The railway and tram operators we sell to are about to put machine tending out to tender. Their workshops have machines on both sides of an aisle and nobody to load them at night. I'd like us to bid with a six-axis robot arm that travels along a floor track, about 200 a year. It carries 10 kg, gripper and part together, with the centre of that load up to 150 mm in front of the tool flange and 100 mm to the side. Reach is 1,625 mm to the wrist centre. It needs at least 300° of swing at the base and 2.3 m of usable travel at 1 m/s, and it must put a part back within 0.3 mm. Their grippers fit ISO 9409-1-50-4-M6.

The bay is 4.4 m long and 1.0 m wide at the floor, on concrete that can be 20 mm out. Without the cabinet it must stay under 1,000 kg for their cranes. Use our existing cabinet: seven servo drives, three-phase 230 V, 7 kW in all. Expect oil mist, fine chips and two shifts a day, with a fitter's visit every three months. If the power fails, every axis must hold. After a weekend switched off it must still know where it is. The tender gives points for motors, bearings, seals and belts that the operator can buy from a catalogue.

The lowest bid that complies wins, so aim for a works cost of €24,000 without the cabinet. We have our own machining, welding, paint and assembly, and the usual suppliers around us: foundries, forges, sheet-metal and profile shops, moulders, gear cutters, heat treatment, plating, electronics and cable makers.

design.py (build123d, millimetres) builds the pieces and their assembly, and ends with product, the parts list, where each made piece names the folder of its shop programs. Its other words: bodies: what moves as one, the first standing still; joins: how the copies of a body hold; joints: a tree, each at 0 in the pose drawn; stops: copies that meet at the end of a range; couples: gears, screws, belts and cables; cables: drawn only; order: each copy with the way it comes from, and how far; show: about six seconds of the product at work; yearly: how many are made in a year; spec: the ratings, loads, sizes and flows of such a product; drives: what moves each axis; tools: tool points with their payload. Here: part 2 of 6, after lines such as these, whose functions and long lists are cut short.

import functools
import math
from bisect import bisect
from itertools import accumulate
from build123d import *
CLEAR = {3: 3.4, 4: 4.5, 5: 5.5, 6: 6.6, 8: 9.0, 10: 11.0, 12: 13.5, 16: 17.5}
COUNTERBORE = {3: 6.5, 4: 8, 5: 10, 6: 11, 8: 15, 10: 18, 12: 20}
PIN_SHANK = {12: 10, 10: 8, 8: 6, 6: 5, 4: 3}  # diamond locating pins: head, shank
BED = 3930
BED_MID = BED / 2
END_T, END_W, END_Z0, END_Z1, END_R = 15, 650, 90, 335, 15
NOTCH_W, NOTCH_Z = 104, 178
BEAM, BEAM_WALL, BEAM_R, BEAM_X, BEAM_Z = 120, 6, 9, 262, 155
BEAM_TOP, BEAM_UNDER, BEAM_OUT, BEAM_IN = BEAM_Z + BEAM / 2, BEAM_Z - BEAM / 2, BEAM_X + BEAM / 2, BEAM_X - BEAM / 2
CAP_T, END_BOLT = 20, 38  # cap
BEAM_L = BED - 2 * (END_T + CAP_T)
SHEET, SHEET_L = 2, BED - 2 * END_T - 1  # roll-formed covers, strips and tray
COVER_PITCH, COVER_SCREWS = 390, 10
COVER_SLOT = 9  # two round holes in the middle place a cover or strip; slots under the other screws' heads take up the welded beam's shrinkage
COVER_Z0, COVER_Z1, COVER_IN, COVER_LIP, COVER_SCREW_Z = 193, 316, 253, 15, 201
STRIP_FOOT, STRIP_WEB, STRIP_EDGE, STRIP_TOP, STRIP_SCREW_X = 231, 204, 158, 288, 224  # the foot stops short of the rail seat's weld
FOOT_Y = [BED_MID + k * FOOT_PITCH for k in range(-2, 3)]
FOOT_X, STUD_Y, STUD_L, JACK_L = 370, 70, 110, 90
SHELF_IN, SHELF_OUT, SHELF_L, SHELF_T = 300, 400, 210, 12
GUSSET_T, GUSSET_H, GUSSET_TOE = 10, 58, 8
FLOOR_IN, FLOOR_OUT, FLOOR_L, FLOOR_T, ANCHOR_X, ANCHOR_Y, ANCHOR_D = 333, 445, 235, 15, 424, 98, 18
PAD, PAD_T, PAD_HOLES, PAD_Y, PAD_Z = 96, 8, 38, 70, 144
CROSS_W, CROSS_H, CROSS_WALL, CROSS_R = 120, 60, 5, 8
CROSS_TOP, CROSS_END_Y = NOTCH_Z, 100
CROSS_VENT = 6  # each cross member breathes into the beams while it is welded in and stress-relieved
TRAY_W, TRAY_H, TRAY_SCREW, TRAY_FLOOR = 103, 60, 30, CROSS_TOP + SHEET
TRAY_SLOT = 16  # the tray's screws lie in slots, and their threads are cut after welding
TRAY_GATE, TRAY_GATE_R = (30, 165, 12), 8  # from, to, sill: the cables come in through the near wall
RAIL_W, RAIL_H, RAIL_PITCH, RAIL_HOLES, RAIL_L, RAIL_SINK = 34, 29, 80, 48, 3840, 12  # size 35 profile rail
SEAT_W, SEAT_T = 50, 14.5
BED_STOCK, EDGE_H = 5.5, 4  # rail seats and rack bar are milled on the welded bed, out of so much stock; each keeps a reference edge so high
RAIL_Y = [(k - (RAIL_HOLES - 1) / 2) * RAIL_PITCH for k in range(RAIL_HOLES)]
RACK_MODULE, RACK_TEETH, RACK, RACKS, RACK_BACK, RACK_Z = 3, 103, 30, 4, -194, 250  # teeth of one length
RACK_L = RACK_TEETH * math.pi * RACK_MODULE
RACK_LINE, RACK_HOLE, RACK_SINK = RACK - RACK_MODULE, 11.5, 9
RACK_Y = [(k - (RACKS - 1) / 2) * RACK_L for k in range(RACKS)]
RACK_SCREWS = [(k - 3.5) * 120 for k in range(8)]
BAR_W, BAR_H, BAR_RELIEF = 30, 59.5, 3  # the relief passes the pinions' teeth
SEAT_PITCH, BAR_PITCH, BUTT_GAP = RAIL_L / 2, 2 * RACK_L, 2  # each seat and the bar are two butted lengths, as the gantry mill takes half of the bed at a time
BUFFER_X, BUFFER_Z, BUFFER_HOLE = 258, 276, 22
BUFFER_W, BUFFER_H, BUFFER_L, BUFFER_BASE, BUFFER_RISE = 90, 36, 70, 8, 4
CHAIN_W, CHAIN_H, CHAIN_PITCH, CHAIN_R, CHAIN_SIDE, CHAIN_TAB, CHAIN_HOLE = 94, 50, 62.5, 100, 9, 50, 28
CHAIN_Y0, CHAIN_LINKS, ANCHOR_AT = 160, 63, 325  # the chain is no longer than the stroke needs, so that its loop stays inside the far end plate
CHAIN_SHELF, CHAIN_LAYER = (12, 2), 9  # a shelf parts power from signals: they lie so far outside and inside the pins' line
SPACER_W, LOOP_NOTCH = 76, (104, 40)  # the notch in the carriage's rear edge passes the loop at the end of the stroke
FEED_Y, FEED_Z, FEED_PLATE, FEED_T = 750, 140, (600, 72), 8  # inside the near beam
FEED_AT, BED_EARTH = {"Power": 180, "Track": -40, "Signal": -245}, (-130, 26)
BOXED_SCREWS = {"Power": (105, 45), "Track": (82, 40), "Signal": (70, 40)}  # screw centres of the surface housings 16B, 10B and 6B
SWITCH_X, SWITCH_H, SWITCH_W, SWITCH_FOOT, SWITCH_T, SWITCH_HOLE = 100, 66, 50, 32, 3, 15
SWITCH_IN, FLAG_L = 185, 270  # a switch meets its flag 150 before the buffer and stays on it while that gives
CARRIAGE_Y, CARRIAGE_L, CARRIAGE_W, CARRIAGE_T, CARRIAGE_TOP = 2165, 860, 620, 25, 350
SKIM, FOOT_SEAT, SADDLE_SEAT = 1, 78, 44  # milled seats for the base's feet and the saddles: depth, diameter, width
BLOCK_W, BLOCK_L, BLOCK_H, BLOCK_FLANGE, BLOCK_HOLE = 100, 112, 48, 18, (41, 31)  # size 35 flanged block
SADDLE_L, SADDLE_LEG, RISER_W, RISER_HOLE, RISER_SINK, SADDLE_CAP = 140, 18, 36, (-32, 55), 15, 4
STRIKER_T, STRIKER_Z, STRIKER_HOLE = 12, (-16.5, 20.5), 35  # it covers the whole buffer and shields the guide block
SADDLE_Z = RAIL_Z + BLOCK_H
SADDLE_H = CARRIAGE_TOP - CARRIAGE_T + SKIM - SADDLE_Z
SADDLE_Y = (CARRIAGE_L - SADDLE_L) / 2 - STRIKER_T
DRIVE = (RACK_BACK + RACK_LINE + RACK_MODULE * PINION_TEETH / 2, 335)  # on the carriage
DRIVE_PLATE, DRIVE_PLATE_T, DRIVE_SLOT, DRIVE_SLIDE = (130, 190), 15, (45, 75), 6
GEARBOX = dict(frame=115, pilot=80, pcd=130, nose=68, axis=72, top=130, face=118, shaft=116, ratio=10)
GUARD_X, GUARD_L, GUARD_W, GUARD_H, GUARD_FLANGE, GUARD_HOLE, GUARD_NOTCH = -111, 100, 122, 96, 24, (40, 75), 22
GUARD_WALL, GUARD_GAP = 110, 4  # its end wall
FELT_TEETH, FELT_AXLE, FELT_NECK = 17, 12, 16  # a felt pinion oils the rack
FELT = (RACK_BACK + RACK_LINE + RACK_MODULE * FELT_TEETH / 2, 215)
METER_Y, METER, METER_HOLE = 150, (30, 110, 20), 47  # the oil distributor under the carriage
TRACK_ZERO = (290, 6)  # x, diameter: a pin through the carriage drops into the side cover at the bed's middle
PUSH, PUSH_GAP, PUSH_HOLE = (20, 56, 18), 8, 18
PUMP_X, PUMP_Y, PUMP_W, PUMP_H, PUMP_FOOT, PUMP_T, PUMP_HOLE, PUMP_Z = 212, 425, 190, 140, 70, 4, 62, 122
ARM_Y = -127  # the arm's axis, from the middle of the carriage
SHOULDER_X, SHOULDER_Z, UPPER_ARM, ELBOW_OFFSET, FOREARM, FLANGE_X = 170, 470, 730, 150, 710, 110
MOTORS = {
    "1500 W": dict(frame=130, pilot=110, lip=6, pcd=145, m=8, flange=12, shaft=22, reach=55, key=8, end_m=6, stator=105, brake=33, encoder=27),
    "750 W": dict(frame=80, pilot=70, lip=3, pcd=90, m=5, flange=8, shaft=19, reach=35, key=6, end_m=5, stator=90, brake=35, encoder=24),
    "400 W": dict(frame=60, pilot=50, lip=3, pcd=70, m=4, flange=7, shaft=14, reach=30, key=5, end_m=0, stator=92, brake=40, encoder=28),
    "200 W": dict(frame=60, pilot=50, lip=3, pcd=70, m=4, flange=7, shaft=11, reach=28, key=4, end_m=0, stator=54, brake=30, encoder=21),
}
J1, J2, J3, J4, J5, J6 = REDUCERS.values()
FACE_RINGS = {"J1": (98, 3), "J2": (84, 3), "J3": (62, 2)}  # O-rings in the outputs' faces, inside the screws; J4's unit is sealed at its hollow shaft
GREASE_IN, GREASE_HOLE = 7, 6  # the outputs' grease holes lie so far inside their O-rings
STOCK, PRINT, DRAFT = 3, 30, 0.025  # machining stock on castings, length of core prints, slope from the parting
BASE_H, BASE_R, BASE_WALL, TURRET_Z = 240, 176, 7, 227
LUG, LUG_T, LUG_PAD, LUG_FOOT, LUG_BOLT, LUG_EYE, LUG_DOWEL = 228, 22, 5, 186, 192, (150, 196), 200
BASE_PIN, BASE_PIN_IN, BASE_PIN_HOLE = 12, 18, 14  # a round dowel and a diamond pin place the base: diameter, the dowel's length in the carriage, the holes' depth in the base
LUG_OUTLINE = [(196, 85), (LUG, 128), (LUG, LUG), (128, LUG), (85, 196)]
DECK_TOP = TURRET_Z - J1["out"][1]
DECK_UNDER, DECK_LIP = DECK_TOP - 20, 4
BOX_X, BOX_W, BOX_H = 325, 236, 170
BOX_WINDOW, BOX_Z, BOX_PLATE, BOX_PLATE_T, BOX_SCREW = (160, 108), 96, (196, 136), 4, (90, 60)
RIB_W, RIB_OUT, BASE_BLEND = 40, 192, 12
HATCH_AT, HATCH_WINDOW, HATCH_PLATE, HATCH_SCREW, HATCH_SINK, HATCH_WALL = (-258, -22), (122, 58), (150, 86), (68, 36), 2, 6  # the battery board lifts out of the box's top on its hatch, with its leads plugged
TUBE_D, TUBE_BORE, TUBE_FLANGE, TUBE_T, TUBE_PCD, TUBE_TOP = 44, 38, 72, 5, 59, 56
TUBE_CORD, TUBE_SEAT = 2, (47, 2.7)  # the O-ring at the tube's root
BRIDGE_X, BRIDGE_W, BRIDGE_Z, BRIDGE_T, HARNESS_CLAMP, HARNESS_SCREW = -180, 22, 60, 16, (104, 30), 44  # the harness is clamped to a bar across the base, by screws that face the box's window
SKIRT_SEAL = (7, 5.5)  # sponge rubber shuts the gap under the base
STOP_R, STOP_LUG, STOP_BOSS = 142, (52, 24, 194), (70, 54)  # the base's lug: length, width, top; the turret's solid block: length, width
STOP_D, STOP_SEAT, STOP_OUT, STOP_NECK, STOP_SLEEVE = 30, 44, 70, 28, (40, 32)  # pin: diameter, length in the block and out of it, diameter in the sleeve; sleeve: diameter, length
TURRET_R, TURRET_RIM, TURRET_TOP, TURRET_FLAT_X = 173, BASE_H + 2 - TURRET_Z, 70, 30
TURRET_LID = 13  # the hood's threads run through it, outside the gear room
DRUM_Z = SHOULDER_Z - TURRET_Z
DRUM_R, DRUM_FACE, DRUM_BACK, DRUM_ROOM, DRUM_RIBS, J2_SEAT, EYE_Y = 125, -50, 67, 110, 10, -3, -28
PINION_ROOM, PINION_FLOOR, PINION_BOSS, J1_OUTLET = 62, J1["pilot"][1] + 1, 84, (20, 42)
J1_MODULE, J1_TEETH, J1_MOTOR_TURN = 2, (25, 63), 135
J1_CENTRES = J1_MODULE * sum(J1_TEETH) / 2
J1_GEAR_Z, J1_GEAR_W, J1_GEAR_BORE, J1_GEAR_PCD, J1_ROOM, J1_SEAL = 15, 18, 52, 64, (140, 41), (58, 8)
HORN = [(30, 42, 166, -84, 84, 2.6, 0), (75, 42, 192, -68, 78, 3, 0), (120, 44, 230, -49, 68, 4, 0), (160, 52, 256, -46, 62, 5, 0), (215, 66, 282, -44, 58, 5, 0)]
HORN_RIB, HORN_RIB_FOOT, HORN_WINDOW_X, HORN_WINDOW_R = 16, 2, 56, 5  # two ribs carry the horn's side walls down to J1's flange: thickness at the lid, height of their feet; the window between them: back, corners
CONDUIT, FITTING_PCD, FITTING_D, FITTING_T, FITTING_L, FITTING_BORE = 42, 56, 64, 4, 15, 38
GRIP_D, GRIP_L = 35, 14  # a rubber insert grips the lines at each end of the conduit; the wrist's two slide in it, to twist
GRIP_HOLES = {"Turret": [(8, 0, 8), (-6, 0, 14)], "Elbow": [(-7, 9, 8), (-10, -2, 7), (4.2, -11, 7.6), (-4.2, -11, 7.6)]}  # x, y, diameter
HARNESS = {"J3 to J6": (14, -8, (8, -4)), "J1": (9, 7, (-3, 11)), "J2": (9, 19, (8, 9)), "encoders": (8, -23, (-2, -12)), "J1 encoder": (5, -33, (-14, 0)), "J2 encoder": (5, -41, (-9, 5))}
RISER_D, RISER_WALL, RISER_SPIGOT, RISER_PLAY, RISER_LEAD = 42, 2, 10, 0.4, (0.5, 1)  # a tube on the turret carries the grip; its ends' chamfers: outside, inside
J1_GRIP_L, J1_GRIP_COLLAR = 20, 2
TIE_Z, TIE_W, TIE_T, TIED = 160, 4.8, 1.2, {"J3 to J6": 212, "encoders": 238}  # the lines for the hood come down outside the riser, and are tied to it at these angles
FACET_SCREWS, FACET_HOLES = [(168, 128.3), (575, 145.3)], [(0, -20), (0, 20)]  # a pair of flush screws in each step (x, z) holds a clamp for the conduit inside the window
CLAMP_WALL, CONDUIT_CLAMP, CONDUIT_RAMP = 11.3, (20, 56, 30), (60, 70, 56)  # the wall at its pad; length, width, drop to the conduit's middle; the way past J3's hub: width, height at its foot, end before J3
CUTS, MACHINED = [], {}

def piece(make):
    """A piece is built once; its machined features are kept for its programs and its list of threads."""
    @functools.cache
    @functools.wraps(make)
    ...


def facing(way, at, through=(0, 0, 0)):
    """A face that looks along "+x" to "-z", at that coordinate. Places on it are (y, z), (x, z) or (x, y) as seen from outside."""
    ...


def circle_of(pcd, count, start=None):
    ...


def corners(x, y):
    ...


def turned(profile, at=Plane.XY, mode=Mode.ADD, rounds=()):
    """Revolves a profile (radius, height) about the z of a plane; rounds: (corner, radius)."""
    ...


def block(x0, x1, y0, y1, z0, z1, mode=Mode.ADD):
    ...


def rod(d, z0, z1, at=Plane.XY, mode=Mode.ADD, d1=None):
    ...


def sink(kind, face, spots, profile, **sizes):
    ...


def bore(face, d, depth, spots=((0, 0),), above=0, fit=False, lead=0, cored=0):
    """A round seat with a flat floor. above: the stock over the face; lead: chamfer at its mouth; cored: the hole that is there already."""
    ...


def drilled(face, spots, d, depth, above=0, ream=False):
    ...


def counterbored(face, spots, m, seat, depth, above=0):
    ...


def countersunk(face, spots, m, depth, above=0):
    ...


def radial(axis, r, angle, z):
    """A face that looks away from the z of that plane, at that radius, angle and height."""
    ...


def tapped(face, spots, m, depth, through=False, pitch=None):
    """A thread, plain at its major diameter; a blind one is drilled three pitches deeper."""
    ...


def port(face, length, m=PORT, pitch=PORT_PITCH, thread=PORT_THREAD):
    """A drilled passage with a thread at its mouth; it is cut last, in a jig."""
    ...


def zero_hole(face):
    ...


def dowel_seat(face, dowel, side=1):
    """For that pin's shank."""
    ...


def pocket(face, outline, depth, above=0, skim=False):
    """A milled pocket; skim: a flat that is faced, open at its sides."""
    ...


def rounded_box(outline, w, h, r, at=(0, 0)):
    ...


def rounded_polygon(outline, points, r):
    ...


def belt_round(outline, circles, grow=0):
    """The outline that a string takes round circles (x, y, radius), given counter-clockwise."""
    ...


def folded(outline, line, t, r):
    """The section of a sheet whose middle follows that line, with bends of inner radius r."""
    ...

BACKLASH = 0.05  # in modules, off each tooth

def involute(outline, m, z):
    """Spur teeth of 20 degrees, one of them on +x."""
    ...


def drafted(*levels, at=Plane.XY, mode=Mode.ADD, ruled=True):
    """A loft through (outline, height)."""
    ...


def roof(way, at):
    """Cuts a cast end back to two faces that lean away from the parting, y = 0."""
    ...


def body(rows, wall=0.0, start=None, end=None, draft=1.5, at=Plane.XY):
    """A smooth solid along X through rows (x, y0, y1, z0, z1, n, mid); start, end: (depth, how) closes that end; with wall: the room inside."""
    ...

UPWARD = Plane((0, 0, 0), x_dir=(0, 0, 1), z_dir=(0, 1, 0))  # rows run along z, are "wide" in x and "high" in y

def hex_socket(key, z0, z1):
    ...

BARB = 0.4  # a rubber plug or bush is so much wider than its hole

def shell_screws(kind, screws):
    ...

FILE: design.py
@piece
def make_j1_grip():
    """It shuts the riser's top and holds the harness there; its collar lies on z = 0."""
    r = (RISER_D + BARB) / 2 - RISER_WALL
    with BuildPart() as grip:
        turned([(0, -J1_GRIP_L), (r - 1, -J1_GRIP_L), (r, 2 - J1_GRIP_L), (r, 0), (RISER_D / 2, 0), (RISER_D / 2, J1_GRIP_COLLAR), (0, J1_GRIP_COLLAR)])
        for d, _, at in HARNESS.values():
            punched(facing("+z", J1_GRIP_COLLAR), [at], d, J1_GRIP_L + J1_GRIP_COLLAR)
    return grip.part


TIED_AT = {name: circle_of(RISER_D + HARNESS[name][0], 1, angle)[0] for name, angle in TIED.items()}


@piece
def make_riser_tie():
    """It is drawn tight round the riser and the two lines; its head lies on +x."""
    held = [(0, 0, RISER_D / 2), *[(*at, HARNESS[name][0] / 2) for name, at in TIED_AT.items()]]
    with BuildPart() as tie:
        extrude(belt_round(held, TIE_T), TIE_W / 2, both=True)
        extrude(facing("+x", RISER_D / 2 + TIE_T / 2) * rounded_box(8, 8, 1), 5)
        extrude(belt_round(held), TIE_W / 2, both=True, mode=Mode.SUBTRACT)
    return tie.part


HARNESS_SCREWS = [(-HARNESS_SCREW, 0), (HARNESS_SCREW, 0)]
HARNESS_Z = BRIDGE_Z - HARNESS_CLAMP[1] / 2


@piece
def make_harness_clamp():
    """It lies against the bar's rear face, z = 0, and hangs below it."""
    (length, high), face = HARNESS_CLAMP, facing("+z", BRIDGE_W)
    with BuildPart() as clamp:
        extrude(rounded_box(length, high + BRIDGE_T, 3, (0, -high / 2)), BRIDGE_W)
        for d, y, _ in HARNESS.values():
            punched(face, [(-y, -(high + BRIDGE_T) / 2)], d, BRIDGE_W)
        punched(face, HARNESS_SCREWS, CLEAR[5], BRIDGE_W)
    return clamp.part


@piece
def make_conduit_clamp():
    """A hinged ring that snaps shut, with a rib in the conduit's corrugation; its foot lies under z = 0, and the conduit runs along x."""
    length, w, drop = CONDUIT_CLAMP
    with BuildPart() as clamp:
        block(-length / 2, length / 2, -w / 2, w / 2, -drop, 0)
        rod(w, -length / 2, length / 2, facing("+x", 0, (0, 0, -drop)))
        punched(facing("+x", length / 2), [(0, -drop)], CONDUIT, length)
        tapped(Plane.XY, FACET_HOLES, 5, 11)
    return clamp.part


@piece
def make_skirt_seal():
    w, high = SKIRT_SEAL
    with BuildPart() as seal:
        with BuildSketch(Plane.XY.offset(LUG_PAD)):
            for inset, mode in ((0, Mode.ADD), (w, Mode.SUBTRACT)):
                Circle(BASE_R + 5 - inset, mode=mode)
                add(rounded_box(BOX_X - 3 - 2 * inset, BOX_W + 3 - 2 * inset, 16 - inset, ((3 - BOX_X) / 2, 0)), mode=mode)
        extrude(amount=-high)
    return seal.part


@piece
def make_conduit_fitting():
    with BuildPart() as fitting:
        turned([(FITTING_BORE / 2, 0), (FITTING_D / 2, 0), (FITTING_D / 2, FITTING_T), (CONDUIT / 2 + 2.5, FITTING_T), (CONDUIT / 2 + 2.5, FITTING_L), (CONDUIT / 2 + 0.2, FITTING_L), (CONDUIT / 2 + 0.2, FITTING_T), (FITTING_BORE / 2, FITTING_T)])
        drilled(facing("+z", FITTING_T), circle_of(FITTING_PCD, 3, 90), CLEAR[4], FITTING_T)
    return fitting.part


@piece
def make_cable_grip(end):
    r = (FITTING_BORE + BARB) / 2
    with BuildPart() as grip:
        turned([(0, 0), (r, 0), (r, FITTING_T), (GRIP_D / 2, FITTING_T), (GRIP_D / 2, GRIP_L), (0, GRIP_L)])
        for x, y, d in GRIP_HOLES[end]:
            punched(facing("+z", GRIP_L), [(x, y)], d, GRIP_L)
    return grip.part


# ================================================================ bed
def box_section(w, h, wall, r):
    return rounded_box(w, h, r) - rounded_box(w - 2 * wall, h - 2 * wall, r - wall)


COVER_SCREW_Y = [(k - (COVER_SCREWS - 1) / 2) * COVER_PITCH for k in range(COVER_SCREWS)]
ALONG_BED = facing("-y", 0)  # sections of the bed are drawn in x and z


@piece
def make_beam():
    with BuildPart() as beam:
        extrude(ALONG_BED * box_section(BEAM, BEAM, BEAM_WALL, BEAM_R), BEAM_L / 2, both=True)
        tapped(facing("+x", BEAM / 2), [(y, COVER_SCREW_Z - BEAM_Z) for y in COVER_SCREW_Y], 5, BEAM_WALL, through=True)
        tapped(facing("+z", BEAM / 2), [(STRIP_SCREW_X - BEAM_X, y) for y in COVER_SCREW_Y], 5, BEAM_WALL, through=True)
        drilled(facing("-x", -BEAM / 2), [(y - BED_MID, CROSS_TOP - CROSS_H / 2 - BEAM_Z) for y in (CROSS_END_Y, *FOOT_Y, BED - CROSS_END_Y)], CROSS_VENT, BEAM_WALL + 1)
        tapped(facing("+z", BEAM / 2), [(0, y) for y in RAIL_Y], 8, BEAM_WALL, through=True)  # the rail's threads run on through the wall, so no screw bottoms where the seat is milled thin
    return beam.part


@piece
def make_beam_cap():
    with BuildPart() as cap:
        extrude(rounded_box(BEAM, BEAM, BEAM_R), CAP_T)
        tapped(facing("+z", CAP_T), [(0, END_BOLT), (0, -END_BOLT)], 16, CAP_T, through=True)
    return cap.part


END_SCREW_Y = 52
CHAIN_HOLES = [(side * CHAIN_HOLE, CHAIN_Y0 - CHAIN_TAB / 2) for side in (-1, 1)]
SWITCH_FEET, SWITCH_EYE = [(21, -SWITCH_HOLE), (21, SWITCH_HOLE)], -17


@piece
def make_cross_member(kind):
    tray = [(0, -TRAY_SCREW), (0, TRAY_SCREW)]
    holes = {"cross": tray, "flag": tray + [(SWITCH_X + x, y) for x, y in SWITCH_FEET], "end": [(x, y - CROSS_END_Y) for x, y in [(0, END_SCREW_Y), *CHAIN_HOLES]]}
    with BuildPart() as member:
        extrude(facing("+x", 0) * box_section(CROSS_W, CROSS_H, CROSS_WALL, CROSS_R), BEAM_IN, both=True)
        tapped(facing("+z", CROSS_H / 2), holes[kind], 5, CROSS_WALL, through=True)
    return member.part


SEAT_L, BAR_L = SEAT_PITCH - BUTT_GAP, round(BAR_PITCH - BUTT_GAP)


@piece
def make_rail_seat():
    with BuildPart() as seat:
        block(-SEAT_W / 2, SEAT_W / 2, -SEAT_L / 2, SEAT_L / 2, 0, SEAT_T)
        block(RAIL_W / 2, SEAT_W / 2, -SEAT_L / 2, SEAT_L / 2, SEAT_T, SEAT_T + EDGE_H)
        tapped(facing("+z", SEAT_T), [(0, y - SEAT_PITCH / 2) for y in RAIL_Y if y > 0], 8, SEAT_T, through=True)
    return seat.part


RACK_SCREW_AT = [(RACK_BACK + RACK_HOLE, y + s) for y in RACK_Y for s in RACK_SCREWS]
BAR_X = -BEAM_IN + BAR_W / 2


@piece
def make_rack_bar():
    with BuildPart() as bar:
        block(-BAR_W / 2, BAR_W / 2, -BAR_L / 2, BAR_L / 2, 0, BAR_H)
        block(-BAR_W / 2, RACK_BACK - BAR_X, -BAR_L / 2, BAR_L / 2, BAR_H, BAR_H + EDGE_H)
        block(BAR_W / 2 - BAR_RELIEF, BAR_W / 2, -BAR_L / 2, BAR_L / 2, BAR_H - BAR_RELIEF, BAR_H, Mode.SUBTRACT)
        tapped(facing("+z", BAR_H), [(x - BAR_X, y - BAR_PITCH / 2) for x, y in RACK_SCREW_AT if y > 0], 8, 16)
    return bar.part


@piece
def make_splice_pad():
    with BuildPart() as pad:
        extrude(rounded_box(PAD, PAD, 2), PAD_T)
        tapped(facing("+z", PAD_T), [(i * PAD_HOLES, k * PAD_HOLES) for i in (-1, 0, 1) for k in (-1, 0, 1)], 8, PAD_T, through=True)
    return pad.part


@piece
def make_foot_shelf():
    with BuildPart() as shelf:
        extrude(rounded_box(SHELF_OUT - SHELF_IN, SHELF_L, 3, ((SHELF_IN + SHELF_OUT) / 2 - FOOT_X, 0)), SHELF_T)
        with Locations((0, STUD_Y, SHELF_T), (0, -STUD_Y, SHELF_T)):
            Hole(CLEAR[16] / 2)
        tapped(facing("+z", SHELF_T), [(0, 0)], 12, SHELF_T, through=True)
    return shelf.part


@piece
def make_gusset():
    reach = SHELF_OUT - BEAM_OUT - 3
    with BuildPart() as gusset:
        with BuildSketch():
            Polygon((0, 0), (reach, 0), (reach, GUSSET_TOE), (GUSSET_TOE / 2, GUSSET_H), (0, GUSSET_H), align=None)
        extrude(amount=GUSSET_T)
    return gusset.part


@piece
def make_floor_plate():
    with BuildPart() as plate:
        extrude(rounded_box(FLOOR_OUT - FLOOR_IN, FLOOR_L, 8, ((FLOOR_IN + FLOOR_OUT) / 2 - FOOT_X, 0)), FLOOR_T)
        with Locations(*[(ANCHOR_X - FOOT_X - 3, side * (ANCHOR_Y - 4), FLOOR_T) for side in (-1, 1)]):
            Hole(ANCHOR_D / 2)
        tapped(facing("+z", FLOOR_T), [(0, STUD_Y), (0, -STUD_Y)], 16, FLOOR_T, through=True)
    return plate.part


END_BOLTS = [(side * BEAM_X, BEAM_Z + k * END_BOLT) for side in (-1, 1) for k in (-1, 1)]
BUFFER_SCREWS = [(side * BUFFER_X + k * BUFFER_HOLE, BUFFER_Z) for side in (-1, 1) for k in (-1, 1)]


@piece
def make_end_plate():
    w, n = END_W / 2, NOTCH_W / 2
    with BuildPart() as plate:
        with BuildSketch() as outline:
            Polygon((-w, END_Z0), (w, END_Z0), (w, END_Z1), (n, END_Z1), (n, NOTCH_Z), (-n, NOTCH_Z), (-n, END_Z1), (-w, END_Z1), align=None)
            fillet([v for v in outline.vertices() if abs(v.Y - NOTCH_Z) > 1], END_R)
            fillet([v for v in outline.vertices() if abs(v.Y - NOTCH_Z) < 1], 3)
            with Locations(*END_BOLTS):
                Circle(CLEAR[16] / 2, mode=Mode.SUBTRACT)
        extrude(amount=END_T)
        tapped(facing("+z", END_T), BUFFER_SCREWS, 8, END_T, through=True)
    return plate.part


MID = SHEET / 2  # lines of folded sheet follow its middle
COVER_LINE = [(BEAM_OUT + MID, COVER_Z0), (BEAM_OUT + MID, COVER_Z1 - MID), (COVER_IN + MID, COVER_Z1 - MID), (COVER_IN + MID, COVER_Z1 - COVER_LIP)]
STRIP_LINE = [(STRIP_FOOT, BEAM_TOP + MID), (STRIP_WEB + MID, BEAM_TOP + MID), (STRIP_WEB + MID, STRIP_TOP - MID), (STRIP_EDGE, STRIP_TOP - MID)]
TRAY_LINE = [(MID - TRAY_W / 2, TRAY_H), (MID - TRAY_W / 2, MID), (TRAY_W / 2 - MID, MID), (TRAY_W / 2 - MID, TRAY_H)]
SWITCH_LINE = [(SWITCH_FOOT, SWITCH_T / 2), (SWITCH_T / 2, SWITCH_T / 2), (SWITCH_T / 2, SWITCH_H - SWITCH_T / 2), (-SWITCH_FOOT, SWITCH_H - SWITCH_T / 2)]


def fold(line, t, length):
    """Sheet folded to that line in x and z, running along y."""
    extrude(ALONG_BED * folded(line, t, t), length / 2, both=True)
    CUTS.append(dict(kind="fold", line=line, t=t, length=length))


def punched(face, spots, d, t=SHEET):
    sink("cut", face, spots, [(0, -t), (d / 2, -t), (d / 2, 0), (0, 0)], d=d)


COVER_HOLE_Y = [y for y in COVER_SCREW_Y if abs(y) < COVER_PITCH]
COVER_SLOT_Y = [y for y in COVER_SCREW_Y if y not in COVER_HOLE_Y]


@piece
def make_side_cover():
    side = facing("+x", BEAM_OUT + SHEET)
    with BuildPart() as cover:
        fold(COVER_LINE, SHEET, SHEET_L)
        punched(side, [(y, COVER_SCREW_Z) for y in COVER_HOLE_Y], CLEAR[5])
        with BuildSketch(side), Locations(*[(y, COVER_SCREW_Z) for y in COVER_SLOT_Y]):
            SlotOverall(COVER_SLOT, CLEAR[5])
        extrude(amount=-SHEET, mode=Mode.SUBTRACT)
        punched(facing("+z", COVER_Z1), [(TRACK_ZERO[0], 0)], CLEAR[TRACK_ZERO[1]])
    return cover.part


@piece
def make_inner_strip():
    foot = facing("+z", BEAM_TOP + SHEET)
    with BuildPart() as strip:
        fold(STRIP_LINE, SHEET, SHEET_L)
        punched(foot, [(STRIP_SCREW_X, y) for y in COVER_HOLE_Y], CLEAR[5])
        with BuildSketch(foot), Locations(*[(STRIP_SCREW_X, y) for y in COVER_SLOT_Y]):
            SlotOverall(COVER_SLOT, CLEAR[5], rotation=90)
        extrude(amount=-SHEET, mode=Mode.SUBTRACT)
    return strip.part


TRAY_SCREWS = [(0, y + side * TRAY_SCREW) for y in FOOT_Y for side in (-1, 1)] + [(0, END_SCREW_Y), (0, BED - END_SCREW_Y)]


@piece
def make_tray():
    (y0, y1, sill), floor = TRAY_GATE, facing("+z", SHEET, (0, -BED_MID, 0))
    with BuildPart() as tray:
        fold(TRAY_LINE, SHEET, SHEET_L)
        punched(floor, CHAIN_HOLES, CLEAR[5])
        with BuildSketch(floor), Locations(*TRAY_SCREWS):
            SlotOverall(TRAY_SLOT, CLEAR[5], rotation=90)
        extrude(amount=-SHEET, mode=Mode.SUBTRACT)
        extrude(facing("+x", TRAY_W / 2, (0, -BED_MID, 0)) * rounded_box(y1 - y0, 2 * TRAY_H, TRAY_GATE_R, ((y0 + y1) / 2, sill + TRAY_H)), -SHEET, mode=Mode.SUBTRACT)
    return tray.part


FEED_SCREWS = [(at + x, y) for kind, at in FEED_AT.items() for x, y in shell_screws(kind, BOXED_SCREWS)]


@piece
def make_feed_plate():
    with BuildPart() as plate:
        extrude(rounded_box(*FEED_PLATE, 4), FEED_T)
        tapped(facing("+z", FEED_T), [*FEED_SCREWS, BED_EARTH], 5, FEED_T, through=True)
    return plate.part


@piece
def make_switch_bracket(sensor):
    with BuildPart() as bracket:
        fold(SWITCH_LINE, SWITCH_T, SWITCH_W if sensor else FLAG_L)
        punched(facing("+z", SWITCH_T), SWITCH_FEET, CLEAR[5], SWITCH_T)
        if sensor:
            tapped(facing("+z", SWITCH_H), [(SWITCH_EYE, 0)], 12, SWITCH_T, through=True, pitch=1)
    return bracket.part


SENSOR_L, SENSOR_OUT = 40, 13  # set 2 over the flag and locked


@piece
def make_sensor():
    with BuildPart() as sensor:
        turned([(0, 0), (5.4, 0), (6, 0.6), (6, SENSOR_L - 4), (4, SENSOR_L - 4), (4, SENSOR_L), (0, SENSOR_L)])
    return sensor.part


def rail_outline(gap):
    half = [(RAIL_W / 2 + gap, -gap), (RAIL_W / 2 + gap, 10), (12 + gap, 15), (12 + gap, 18), (RAIL_W / 2 + gap, 22), (RAIL_W / 2 + gap, 26), (14 + gap, RAIL_H + gap)]
    return Face(Wire.make_polygon([*half, *[(-x, z) for x, z in half[::-1]]]))


@piece
def make_rail():
    with BuildPart() as rail:
        extrude(ALONG_BED * rail_outline(0), RAIL_L / 2, both=True)
        sink("cut", facing("+z", RAIL_H), [(0, y) for y in RAIL_Y], [(0, -RAIL_H), (4.5, -RAIL_H), (4.5, -RAIL_SINK), (7, -RAIL_SINK), (7, 0), (0, 0)])
    return rail.part


@piece
def make_block():
    with BuildPart() as guide:
        block(-BLOCK_W / 2, BLOCK_W / 2, -41, 41, BLOCK_H - BLOCK_FLANGE, BLOCK_H)
        block(-33, 33, -41, 41, 7.5, BLOCK_H)
        block(-32, 32, -BLOCK_L / 2, BLOCK_L / 2, 8, BLOCK_H - 2)  # end caps with wipers
        extrude(ALONG_BED * rail_outline(0.04), BLOCK_L, both=True, mode=Mode.SUBTRACT)
        punched(facing("+z", BLOCK_H), corners(*BLOCK_HOLE), CLEAR[8], BLOCK_FLANGE)
    return guide.part


@piece
def make_rack():
    """Along y, teeth toward +x."""
    count, pitch, slope = RACKS * RACK_TEETH, math.pi * RACK_MODULE, math.tan(math.radians(20))  # its butted lengths are drawn as one
    root, half, end = RACK_LINE - 1.25 * RACK_MODULE, (math.pi / 2 - BACKLASH) * RACK_MODULE / 2, RACKS * RACK_L / 2
    flanks = [(x, (k - (count - 1) / 2) * pitch + side * (half - (x - RACK_LINE) * slope)) for k in range(count) for x, side in ((root, -1), (RACK, -1), (RACK, 1), (root, 1))]
    with BuildPart() as rack:
        extrude(Face(Wire.make_polygon([(0, -end), (root, -end), *flanks, (root, end), (0, end)])), RACK, dir=(0, 0, 1))
        sink("cut", facing("+z", RACK), [(x - RACK_BACK, y) for x, y in RACK_SCREW_AT], [(0, -RACK), (4.5, -RACK), (4.5, -RACK_SINK), (7, -RACK_SINK), (7, 0), (0, 0)])
    return rack.part


@piece
def make_buffer():
    with BuildPart() as buffer:
        extrude(rounded_box(BUFFER_W, BUFFER_H, 3, (0, BUFFER_RISE)), BUFFER_BASE)
        drafted((rounded_box(BUFFER_W, BUFFER_H, 5, (0, BUFFER_RISE)), BUFFER_BASE), (rounded_box(BUFFER_W - 4, BUFFER_H - 2, 5, (0, BUFFER_RISE)), BUFFER_L))
        counterbored(facing("+z", BUFFER_L), [(-BUFFER_HOLE, 0), (BUFFER_HOLE, 0)], 8, BUFFER_L - BUFFER_BASE, BUFFER_L)
    return buffer.part


CHAIN_LOW = TRAY_FLOOR + CHAIN_H / 2
CHAIN_HIGH = CHAIN_LOW + 2 * CHAIN_R
CHAIN_END = CARRIAGE_Y + ANCHOR_AT  # where the moving end's tab begins
CHAIN_BEND = (CHAIN_LINKS * CHAIN_PITCH - math.pi * CHAIN_R + CHAIN_Y0 + CHAIN_END + CHAIN_H) / 2
TAB_T = 3
ANCHOR_T = CHAIN_HIGH - CHAIN_H / 2 - CARRIAGE_TOP
ANCHOR_HOLES = [(side * CHAIN_HOLE, CHAIN_END - CHAIN_TAB / 2) for side in (-1, 1)]


def chain_pin(k):
    along = CHAIN_Y0 + CHAIN_H / 2 + k * CHAIN_PITCH - CHAIN_BEND
    turn = min(max(along / CHAIN_R, 0), math.pi)
    return Vector(CHAIN_BEND + min(along, 0) + CHAIN_R * math.sin(turn) - max(along - math.pi * CHAIN_R, 0), CHAIN_LOW + CHAIN_R * (1 - math.cos(turn)))


@piece
def make_chain(run):
    """Two cheeks with a notch and a pin's head at each joint, two cross bars and a shelf a link, and a tab at the end."""
    side, w, r, lying = facing("+x", 0), CHAIN_W / 2, CHAIN_H / 2, run == "lying"
    low = sum(chain_pin(k).Y < CHAIN_LOW + 3 for k in range(CHAIN_LINKS))
    pins = [chain_pin(k) for k in (range(low + 2) if lying else range(low - 1, CHAIN_LINKS + 1))]
    links = [(Location((a + b) / 2, (0, 0, math.degrees(math.atan2(b.Y - a.Y, b.X - a.X)))), (b - a).length / 2) for a, b in zip(pins, pins[1:])]
    edge = lambda s: [(at * Pos(x, s * y)).position for at, half in links for x, y in ((7 - half, r - 9), (10 - half, r), (half - 10, r), (half - 7, r - 9))]
    nose = lambda k, s: [(links[k][0] * Pos(s * (links[k][1] + r - 8), s * y)).position for y in (-12, 12)]
    cheek = Face(Wire.make_polygon([*edge(-1), *nose(-1, 1), *edge(1)[::-1], *nose(0, -1)]))
    cheeks = [side.location * Pos(0, 0, z) * Solid.extrude(cheek, (0, 0, CHAIN_SIDE - 1.5)) for z in (w - CHAIN_SIDE, 1.5 - w)]
    bars = [side.location * at * Pos(-19, y, 4 - w) * Solid.make_box(38, 4, CHAIN_W - 8) for at, _ in links for y in (3 - r, r - 5.5)]
    shelves = [side.location * at * Pos(-CHAIN_SHELF[0] / 2, -CHAIN_SHELF[1] / 2, 4 - w) * Solid.make_box(*CHAIN_SHELF, CHAIN_W - 8) for at, _ in links]
    heads = [side.location * Pos(pin.X, pin.Y, z) * Solid.make_cylinder(8, 3) for pin in pins for z in (w - 3, -w)]
    y, z, holes = (CHAIN_Y0, TRAY_FLOOR, CHAIN_HOLES) if lying else (CHAIN_END, CHAIN_HIGH - r, ANCHOR_HOLES)
    with BuildPart() as chain:
        block(-w + 1, w - 1, y - CHAIN_TAB, y, z, z + TAB_T)
        for x in (-w + 1, w - 5):
            block(x, x + 4, y - 10, y + 14, z, z + 28)
        punched(facing("+z", z + TAB_T), holes, CLEAR[5], TAB_T)
        add(cheeks + bars + shelves + heads)
        split(bisect_by=Plane.XY.offset(TRAY_FLOOR + CHAIN_H + (0.1 if lying else 0.4)), keep=Keep.BOTTOM if lying else Keep.TOP)
    return chain.part


# ================================================================ carriage
SADDLES = [Location((side * BEAM_X, y, SADDLE_Z - CARRIAGE_TOP), (0, 0, 90 - 90 * side)) for side in (1, -1) for y in (-SADDLE_Y, SADDLE_Y)]
RISER_HOLES = [(RISER_HOLE[0], k * RISER_HOLE[1]) for k in (-1, 0, 1)]
STRIKER_HOLES = [(side * STRIKER_HOLE, SADDLE_LEG / 2) for side in (-1, 1)]
METER_HOLES = [(0, -METER_HOLE), (0, METER_HOLE)]
SWITCHES = [Location((SWITCH_X, side * (CARRIAGE_L / 2 - SWITCH_IN), -CARRIAGE_T), (180, 0, 0)) for side in (-1, 1)]
PUSH_X = DRIVE[0] + DRIVE_PLATE[0] / 2 + PUSH_GAP + PUSH[0] / 2
PUMP_FEET = [(-PUMP_HOLE, -45), (PUMP_HOLE, -45)]
DOWELS = [(LUG_DOWEL, 32 - LUG_DOWEL), (-LUG_DOWEL, LUG_DOWEL - 32)]
ON_CARRIAGE = Location((0, ARM_Y, -SKIM), (0, 0, -90))
CABLE_HOLE, CABLE_HOLE_D, GROMMET_BORE = (72, 300), 40, 34  # for the switch leads and the oil tube
CARRIAGE_EARTH = (14, 225)
GUARD = Location((GUARD_X, DRIVE[1], -CARRIAGE_T), (180, 0, 0)) * Rot(0, 0, 90)
GUARD_SCREWS = corners(*GUARD_HOLE[::-1])


def plan(frames, spots, flip=1):
    return [(p.X, flip * p.Y) for frame in frames for x, y in spots for p in [(frame * Pos(x, y)).position]]

@piece
def make_carriage():
    """Its seats are milled flat and parallel. The saddles' screws go in from above, and are tightened when the blocks have found their line on the rails."""
    top, under = facing("+z", 0), facing("-z", -CARRIAGE_T)
    with BuildPart() as plate:
        with BuildSketch(Plane.XY.offset(-CARRIAGE_T)):
            RectangleRounded(CARRIAGE_W, CARRIAGE_L, 6)
            with Locations((DRIVE[0] + 10, DRIVE[1])):
                SlotCenterToCenter(24, GEARBOX["pilot"] + 8, mode=Mode.SUBTRACT)
            with Locations(CABLE_HOLE):
                Circle(CABLE_HOLE_D / 2, mode=Mode.SUBTRACT)
            with Locations((0, CARRIAGE_L / 2)):
                RectangleRounded(LOOP_NOTCH[0], 2 * LOOP_NOTCH[1], 8, mode=Mode.SUBTRACT)
        extrude(amount=CARRIAGE_T)
        tapped(top, plan([ON_CARRIAGE], corners(LUG_BOLT, LUG_BOLT)), 16, CARRIAGE_T, through=True)
        for at, d in zip(plan([ON_CARRIAGE], DOWELS), (BASE_PIN, PIN_SHANK[BASE_PIN])):
            drilled(top, [at], d, CARRIAGE_T + 1, ream=True)
        tapped(top, plan([Pos(*DRIVE)], corners(*DRIVE_SLOT)), 10, CARRIAGE_T, through=True)
        tapped(top, plan([Pos(PUMP_X, PUMP_Y)], PUMP_FEET) + [(PUSH_X, DRIVE[1] + side * PUSH_HOLE) for side in (-1, 1)], 6, 14)
        tapped(top, [(x, y - CARRIAGE_Y) for x, y in ANCHOR_HOLES] + [CARRIAGE_EARTH], 5, 14)
        bore(top, FOOT_SEAT, SKIM, plan([ON_CARRIAGE], corners(LUG_FOOT, LUG_FOOT)))
        for side in (-1, 1):
            pocket(under, rounded_box(SADDLE_SEAT, CARRIAGE_L, 0, (side * (BEAM_X + RISER_HOLE[0]), 0)), SKIM, skim=True)
        drilled(top, plan(SADDLES, RISER_HOLES), CLEAR[10], CARRIAGE_T + 1)
        bore(top, COUNTERBORE[10], RISER_SINK, plan(SADDLES, RISER_HOLES))
        drilled(top, [(TRACK_ZERO[0], 0)], TRACK_ZERO[1], CARRIAGE_T + 1, ream=True)
        tapped(under, [(FELT[0], -FELT[1])], 10, 15)
        tapped(under, plan(SWITCHES, SWITCH_FEET, -1) + plan([GUARD], GUARD_SCREWS, -1) + plan([Pos(0, METER_Y)], METER_HOLES, -1), 5, 12)
    return plate.part


@piece
def make_saddle():
    w, under = BLOCK_W / 2, facing("-z", 0)
    with BuildPart() as saddle:
        block(-w, w, -SADDLE_L / 2, SADDLE_L / 2, 0, SADDLE_H)
        tapped(under, [(BLOCK_HOLE[0], side * BLOCK_HOLE[1]) for side in (-1, 1)], 8, SADDLE_LEG + 1)
        tapped(under, [(-BLOCK_HOLE[0], side * BLOCK_HOLE[1]) for side in (-1, 1)], 8, SADDLE_LEG)
        tapped(facing("+z", SADDLE_H), RISER_HOLES, 10, 19)
        for way, side in (("+y", 1), ("-y", -1)):
            tapped(facing(way, side * SADDLE_L / 2), STRIKER_HOLES, 6, 15)
        pocket(facing("+z", SADDLE_H), rounded_box(BLOCK_W, SADDLE_L + 40, 0, (RISER_W, 0)), SADDLE_H - SADDLE_LEG, skim=True)
    return saddle.part


@piece
def make_striker():
    low, high = STRIKER_Z
    with BuildPart() as striker:
        extrude(rounded_box(BLOCK_W, high - low, 2, (0, (low + high) / 2)), STRIKER_T)
        countersunk(facing("+z", STRIKER_T), STRIKER_HOLES, 6, STRIKER_T + 1)
    return striker.part


FELT_DROP, FELT_STUD, FELT_INLET = CARRIAGE_TOP - CARRIAGE_T - RACK_Z, 12, 14


@piece
def make_felt_pinion(part):
    """It turns on a hollow axle that hangs from the carriage's underside, z = 0, and is fed through it."""
    with BuildPart() as felt:
        if part == "axle":
            neck, axle, top = FELT_NECK / 2, (FELT_AXLE - 0.1) / 2, RACK + 0.2 - FELT_DROP
            turned([(0, FELT_STUD), (5, FELT_STUD), (5, 0), (neck, 0), (neck, top), (axle, top), (axle, -FELT_DROP - 0.2), (neck, -FELT_DROP - 0.2), (neck, -FELT_DROP - 5), (0, -FELT_DROP - 5)])
            hex_socket(6, -FELT_DROP - 5, -FELT_DROP)
        else:
            extrude(Pos(0, 0, -FELT_DROP) * involute(RACK_MODULE, FELT_TEETH), RACK, dir=(0, 0, 1))
            rod(FELT_AXLE, -FELT_DROP, 0, mode=Mode.SUBTRACT)
    return felt.part


@piece
def make_distributor():
    """Five metering valves with check valves: each outlet gets its own dose at each stroke of the pump, and none siphons."""
    w, length, high = METER
    with BuildPart() as meter:
        extrude(rounded_box(w, length, 2), -high)
        punched(Plane.XY, METER_HOLES, CLEAR[5], high)
    return meter.part


@piece
def make_drive_plate():
    top = facing("+z", DRIVE_PLATE_T)
    with BuildPart() as plate:
        with BuildSketch():
            RectangleRounded(*DRIVE_PLATE, 6)
            with Locations(*corners(*DRIVE_SLOT)):
                SlotCenterToCenter(DRIVE_SLIDE, CLEAR[10], mode=Mode.SUBTRACT)
        extrude(amount=DRIVE_PLATE_T)
        bore(top, GEARBOX["pilot"], DRIVE_PLATE_T + 1, fit=True, lead=0.5, cored=GEARBOX["pilot"] - 4)
        tapped(top, circle_of(GEARBOX["pcd"], 4), 8, DRIVE_PLATE_T, through=True)
    return plate.part


GUARD_HALF = [(GUARD_W / 2 + GUARD_FLANGE, MID), (GUARD_W / 2 - MID, MID), (GUARD_W / 2 - MID, GUARD_H - MID)]
GUARD_LINE = [*[(-x, z) for x, z in GUARD_HALF], *GUARD_HALF[::-1]]
GUARD_END = -GUARD_L / 2 - SHEET - MID


@piece
def make_pinion_guard():
    """A hat section with an end wall, open only toward the rack; its z points down."""
    with BuildPart() as guard:
        fold(GUARD_LINE, SHEET, GUARD_L)
        extrude(facing("+x", 0) * folded([(0, GUARD_H - MID), (GUARD_END, GUARD_H - MID), (GUARD_END, GUARD_GAP)], SHEET, SHEET), GUARD_WALL / 2, both=True)
        punched(facing("+z", SHEET), GUARD_SCREWS, CLEAR[5])
        for way, side in (("+x", 1), ("-x", -1)):  # notches that pass the inner strip's edge
            punched(facing(way, side * GUARD_W / 2), [(side * GUARD_L / 2, CARRIAGE_TOP - CARRIAGE_T - STRIP_TOP + MID)], GUARD_NOTCH)
    return guard.part


PUSH_Z = 9


@piece
def make_push_block():
    w, length, high = PUSH
    with BuildPart() as push:
        block(-w / 2, w / 2, -length / 2, length / 2, 0, high)
        drilled(facing("+z", high), [(0, -PUSH_HOLE), (0, PUSH_HOLE)], CLEAR[6], high + 1)
        tapped(facing("+x", w / 2), [(0, PUSH_Z)], 8, w, through=True)
    return push.part


@piece
def make_chain_spacer():
    with BuildPart() as spacer:
        block(-SPACER_W / 2, SPACER_W / 2, -CHAIN_TAB / 2, CHAIN_TAB / 2, 0, ANCHOR_T)
        drilled(facing("+z", ANCHOR_T), [(-CHAIN_HOLE, 0), (CHAIN_HOLE, 0)], CLEAR[5], ANCHOR_T + 1)
    return spacer.part


PUMP_SCREWS = [(side * PUMP_HOLE, PUMP_Z - 20) for side in (-1, 1)]
PUMP_RELIEF, WING_TOP, PUMP_GLAND = 3 * PUMP_T, 22, (60, -32, 30)


@piece
def make_pump_bracket():
    t, w = PUMP_T, PUMP_W / 2
    with BuildPart() as bracket:
        extrude(Pos(0, 0, PUMP_RELIEF) * folded([(t / 2 - w, -PUMP_FOOT), (t / 2 - w, -t / 2), (w - t / 2, -t / 2), (w - t / 2, -PUMP_FOOT)], t, t), PUMP_H - PUMP_RELIEF, dir=(0, 0, 1))
        extrude(facing("+x", 0) * Face(Wire.make_polygon([(-PUMP_FOOT, PUMP_RELIEF + WING_TOP), (-WING_TOP, PUMP_H), (-PUMP_FOOT, PUMP_H)])), w, both=True, mode=Mode.SUBTRACT)
        extrude(facing("+x", 0) * folded([(-PUMP_FOOT, t / 2), (-t / 2, t / 2), (-t / 2, PUMP_H)], t, t), w - PUMP_RELIEF, both=True)
        punched(facing("+z", t), PUMP_FEET, CLEAR[6], t)
        punched(facing("-y", -t), PUMP_SCREWS, CLEAR[6], t)
    return bracket.part


@piece
def make_pump(part):
    """A bought oil pump: tank under a deck, motor head and gauge on it."""
    with BuildPart() as pump:
        if part == "deck":
            extrude(Pos(0, -52, -8) * rounded_box(156, 104, 6), 20)
            block(-72, 72, -4, 0, -30, -8)
            punched(facing("-y", -4), [(x, z - PUMP_Z) for x, z in PUMP_SCREWS], CLEAR[6], 4)
            drafted((rounded_box(78, 76, 8, (10, -54)), 12), (rounded_box(74, 72, 8, (10, -54)), 72))
            rod(12, -14, 0, facing("+x", PUMP_GLAND[0], PUMP_GLAND))
        elif part == "tank":
            drafted((rounded_box(88, 84, 10, (0, -56)), -100), (rounded_box(94, 90, 10, (0, -56)), -8))
            drafted((rounded_box(82, 78, 7, (0, -56)), -97), (rounded_box(88, 84, 7, (0, -56)), -8), mode=Mode.SUBTRACT)
        else:
            extrude(Pos(10, -54, 72) * rounded_box(70, 68, 8), 4)
            block(-18, 38, -94, -88, 30, 75)
            drafted((rounded_box(78, 76, 8, (10, -54)), 12), (rounded_box(74, 72, 8, (10, -54)), 72), mode=Mode.SUBTRACT)
    return pump.part


# ================================================================ the arm's castings: skin (with stock), core, machining
def lug_outline(grow):
    quarter = [(x + grow, y + grow) for x, y in LUG_OUTLINE]
    return rounded_polygon([p for k in range(4) for x, y in quarter for p in [[(x, y), (-y, x), (-x, -y), (y, -x)][k]]], 28)


BOX_BACK = facing("-x", -BOX_X, (0, 0, BOX_Z))
# J1's grease goes in at the box's side, by a tube to the deck, up through the reducer and the gears, and out on top of the turret
J1_INLET, DECK_PORT = facing("-y", -BOX_W / 2 - 1, (-240, 0, 110)), facing("-z", DECK_UNDER, (0, GREASE_IN - FACE_RINGS["J1"][0] / 2, 0))
BRIDGE = facing("-x", BRIDGE_X - BRIDGE_W / 2, (0, 0, BRIDGE_Z + BRIDGE_T / 2))
BOX_TOP = Plane((*HATCH_AT, BOX_H - HATCH_SINK), x_dir=(0, -1, 0), z_dir=(0, 0, 1))


@functools.cache
def base_skin():
    top = BASE_H + STOCK
    with BuildPart() as skin:
        drafted((lug_outline(0), LUG_PAD), (lug_outline(-1), LUG_T + 2))
        for x, y in corners(LUG_FOOT, LUG_FOOT):
            rod(70, -STOCK, LUG_PAD, Plane((x, y, 0)), d1=73)
        inner = BASE_R - BASE_WALL - 2
        foot = [(0, LUG_PAD), (BASE_R + BASE_BLEND + 5, LUG_PAD), (BASE_R + BASE_BLEND + 5, LUG_T + 1), (BASE_R + 4, LUG_T + 1)]
        turned([*foot, (BASE_R, top), (inner, top), (inner - 3, DECK_TOP - 4), (104, DECK_TOP - 4), (96, DECK_TOP + DECK_LIP + STOCK), (0, DECK_TOP + DECK_LIP + STOCK)], rounds=[(3, BASE_BLEND), (6, 8)])
        drafted((rounded_box(212, BOX_W + 6, 12, (-BOX_X + 100.5, 0)), LUG_PAD), (rounded_box(206, BOX_W, 12, (-BOX_X + 100.5, 0)), BOX_H - 5), (rounded_box(204, BOX_W - 10, 8, (-BOX_X + 100.5, 0)), BOX_H))
        drafted((rounded_box(24, RIB_W + 8, 5, (RIB_OUT - 9, 0)), LUG_PAD), (rounded_box(18, RIB_W, 4, (RIB_OUT - 10.5, 0)), BASE_H - 30))
        rod(2 * inner - 8, DECK_TOP + DECK_LIP + STOCK, top, mode=Mode.SUBTRACT, d1=2 * inner - 4)
        (length, w, high), x = STOP_LUG, STOP_R + 5
        drafted((rounded_box(length + 2, w + 2, 5, (x, 0)), DECK_TOP - 6), (rounded_box(length, w, 4, (x, 0)), high))
    return skin.part


@functools.cache
def base_core():
    inner = BASE_R - BASE_WALL
    with BuildPart() as core:
        turned([(0, -PRINT), (inner + 1, -PRINT), (inner + 4, LUG_PAD), (inner + 1, DECK_TOP - 16), (100, DECK_TOP - 16), (88, DECK_UNDER - STOCK), (0, DECK_UNDER - STOCK)], rounds=[(3, 8)])
        drafted((rounded_box(194, BOX_W - 20, 10, (-BOX_X + 112, 0)), -PRINT), (rounded_box(198, BOX_W - 12, 10, (-BOX_X + 111, 0)), LUG_PAD), (rounded_box(194, BOX_W - 18, 10, (-BOX_X + 111, 0)), DECK_TOP - 18))
        drafted((rounded_box(122, BOX_W - 19, 10, (-BOX_X + 75.5, 0)), DECK_TOP - 19), (rounded_box(120, BOX_W - 21, 10, (-BOX_X + 75.5, 0)), BOX_H - 8))
        extrude(facing("-y", 0, (BRIDGE_X, 0, BRIDGE_Z + BRIDGE_T / 2)) * rounded_box(BRIDGE_W, BRIDGE_T, 2), BOX_W / 2, both=True, mode=Mode.SUBTRACT)
    return core.part


@piece
def make_base():
    under, deck = facing("-z", DECK_UNDER), facing("+z", DECK_TOP + DECK_LIP)
    pcd, count, m = J1["output"]
    with BuildPart() as base:
        add(base_skin())
        add(base_core(), mode=Mode.SUBTRACT)
        for side in (-1, 1):
            pocket(Plane((0, 0, 0), x_dir=(0, 1, 0), z_dir=(0, 0, -1)), rounded_box(76, 2 * LUG, 0, (side * LUG_FOOT, 0)), 0, above=STOCK, skim=True)
        drilled(facing("-z", 0), [(LUG_DOWEL, LUG_DOWEL - 32), (-LUG_DOWEL, 32 - LUG_DOWEL)], BASE_PIN, BASE_PIN_HOLE, ream=True)
        bore(under, 170, 0, above=STOCK)
        drilled(under, circle_of(pcd, count), CLEAR[m], 28)
        tapped(under, circle_of(TUBE_PCD, 3), 5, 11)
        bore(facing("+z", BASE_H), 2 * BASE_R + 6, 0, above=STOCK, cored=2 * BASE_R - 24)
        bore(deck, 204, 0, above=STOCK)
        bore(deck, J1["out"][0], DECK_LIP, fit=True, lead=1)
        bore(facing("+z", DECK_TOP), TUBE_D, 21, fit=True)
        bore(under, *TUBE_SEAT, fit=True, lead=0.5)
        dowel_seat(facing("+z", DECK_TOP), J1["dowel"])
        port(DECK_PORT, DECK_TOP - DECK_UNDER + 1)
        port(J1_INLET, 12)
        zero_hole(radial(Plane.XY, BASE_R, -90, BASE_H - 10))
        tapped(BRIDGE, HARNESS_SCREWS, 5, BRIDGE_W, through=True)
        bore(facing("+z", LUG_T), 34, 0, corners(LUG_BOLT, LUG_BOLT), above=2)
        bore(facing("+z", LUG_T), 28, 0, corners(*LUG_EYE), above=2)
        drilled(facing("+z", LUG_T), corners(LUG_BOLT, LUG_BOLT), CLEAR[16], LUG_T + 1)
        tapped(facing("+z", LUG_T), corners(*LUG_EYE), 10, LUG_T, through=True)
        pocket(BOX_BACK, rounded_box(BOX_W + 70, 2 * BOX_Z + 30, 0), 0, above=6, skim=True)
        pocket(BOX_BACK, rounded_box(*BOX_WINDOW, 12), 17)
        tapped(BOX_BACK, corners(*BOX_SCREW), 5, 8)
        pocket(BOX_TOP, rounded_box(HATCH_PLATE[0] + 2, HATCH_PLATE[1] + 2, 11), 0, above=HATCH_SINK + 1)
        pocket(BOX_TOP, rounded_box(*HATCH_WINDOW, 6), HATCH_WALL + 1)
        tapped(BOX_TOP, corners(*HATCH_SCREW), 4, HATCH_WALL, through=True)
    return base.part


DRUM = facing("-y", 0, (SHOULDER_X, 0, DRUM_Z))
J1_MOTOR = Plane(Location((0, 0, TURRET_TOP), (0, 0, J1_MOTOR_TURN)) * Pos(J1_CENTRES, 0))
J1_STOP, J1_PLUG = facing("-z", TURRET_RIM, (-STOP_R, 0, 0)), facing("+z", TURRET_TOP, (*J1_OUTLET, 0))
J2_INLET = radial(DRUM, DRUM_R - 0.5, 120, 18)  # a grease gun reaches it over the riser
RISER_SEAT = Plane(Location((0, 0, TURRET_TOP), (0, 0, J1_MOTOR_TURN)))


@functools.cache
def turret_skin():
    top, near, far = TURRET_TOP + STOCK, -DRUM_FACE + STOCK, -DRUM_BACK
    with BuildPart() as skin:
        turned([(0, 0), (TURRET_R, 0), (TURRET_R - 3, top + 5), (0, top + 5)], rounds=[(2, 20)])
        roof("+z", top + DRAFT * TURRET_R)
        roof("-z", TURRET_RIM - STOCK - DRAFT * TURRET_R)
        rod(240, -2 * STOCK, 20)
        rod(PINION_BOSS, PINION_FLOOR - 9 - TURRET_TOP, 20 - TURRET_TOP, J1_MOTOR)
        add(body(HORN, at=UPWARD))
        turned([(0, far), (DRUM_R - 2, far), (DRUM_R, 0), (DRUM_R - 1.2, near), (0, near)], DRUM, rounds=[(1, 6)])
        for x, y in circle_of(2 * DRUM_R - 14, DRUM_RIBS, 0):
            if y > -60 or x > 90:
                turned([(0, far + 7), (8, far + 7), (11.5, 0), (10, near - 14), (0, near - 14)], Plane(DRUM.location * Pos(x, y)), rounds=[(1, 6), (3, 8)])
    return skin.part


@functools.cache
def turret_core():
    room_r, room_z, boss, pilot, ceiling = J1_ROOM[0] / 2 - STOCK, J1_ROOM[1] - STOCK, J1["flange"][0] / 2, J1["pilot"][0] / 2 - STOCK, TURRET_TOP - TURRET_LID
    with BuildPart() as core:
        turned([(boss, -PRINT), (TURRET_R - 9, -PRINT), (TURRET_R - 11, ceiling), (80, ceiling), (80, 40), (94, 28), (boss, 28)], rounds=[(2, 8), (3, 5), (6, 5)])
        rod(PINION_BOSS, PINION_FLOOR - 9 - TURRET_TOP, 1, J1_MOTOR, Mode.SUBTRACT)
        extrude(J1_STOP * rounded_box(*STOP_BOSS, 12, (4, 0)), TURRET_RIM - TURRET_TOP, mode=Mode.SUBTRACT)
        rod(STOP_D - 2 * STOCK, STOCK - STOP_SEAT, 1, J1_STOP)
        with BuildPart(mode=Mode.PRIVATE) as horn:
            add(body(HORN, 8, at=UPWARD))
            rod(2 * DRUM_R - 12, -100, 100, DRUM, Mode.SUBTRACT)
            rod(176, 0, TURRET_TOP + 4, mode=Mode.SUBTRACT)
        add(horn.part.solids().sort_by(SortBy.VOLUME)[-1])
        with BuildPart(mode=Mode.SUBTRACT):  # the horn's ribs; their lower edges rise from the flange to the skirt
            (reach, near, far), lid = HORN[1][2:5], TURRET_TOP + 4
            mid, levels = (near + far) / 2, [(0, 2 * DRAFT * lid), (lid, 0)]
            drafted(*[(rounded_box(reach, far - near - taper, 0, (reach / 2, mid)), z) for z, taper in levels])
            drafted(*[(rounded_box(reach, far - near - 2 * HORN_RIB + taper, HORN_WINDOW_R, (HORN_WINDOW_X + reach / 2, mid)), z) for z, taper in levels], mode=Mode.SUBTRACT)
            turned([(0, HORN_RIB_FOOT), (boss - 5, HORN_RIB_FOOT), (reach, ceiling), (reach, lid + 1), (0, lid + 1)], mode=Mode.INTERSECT)
        turned([(0, -PRINT), (boss + 5, -PRINT), (boss + 5, -STOCK), (pilot, -STOCK), (pilot, 10), (room_r, 10), (room_r, ceiling), (39, ceiling), (37, room_z), (0, room_z)], rounds=[(6, 5), (7, 4)])
        rod(PINION_ROOM - 8, PINION_FLOOR + STOCK - TURRET_TOP, ceiling - TURRET_TOP - 1, J1_MOTOR)
        rod(RISER_D - 2 * STOCK, room_z - 1, TURRET_TOP + PRINT)
        for x, y in circle_of(MOTORS["1500 W"]["pcd"], 4):
            rod(22, -24, 1, Plane(J1_MOTOR.location * Pos(x, y)), Mode.SUBTRACT)
    return core.part
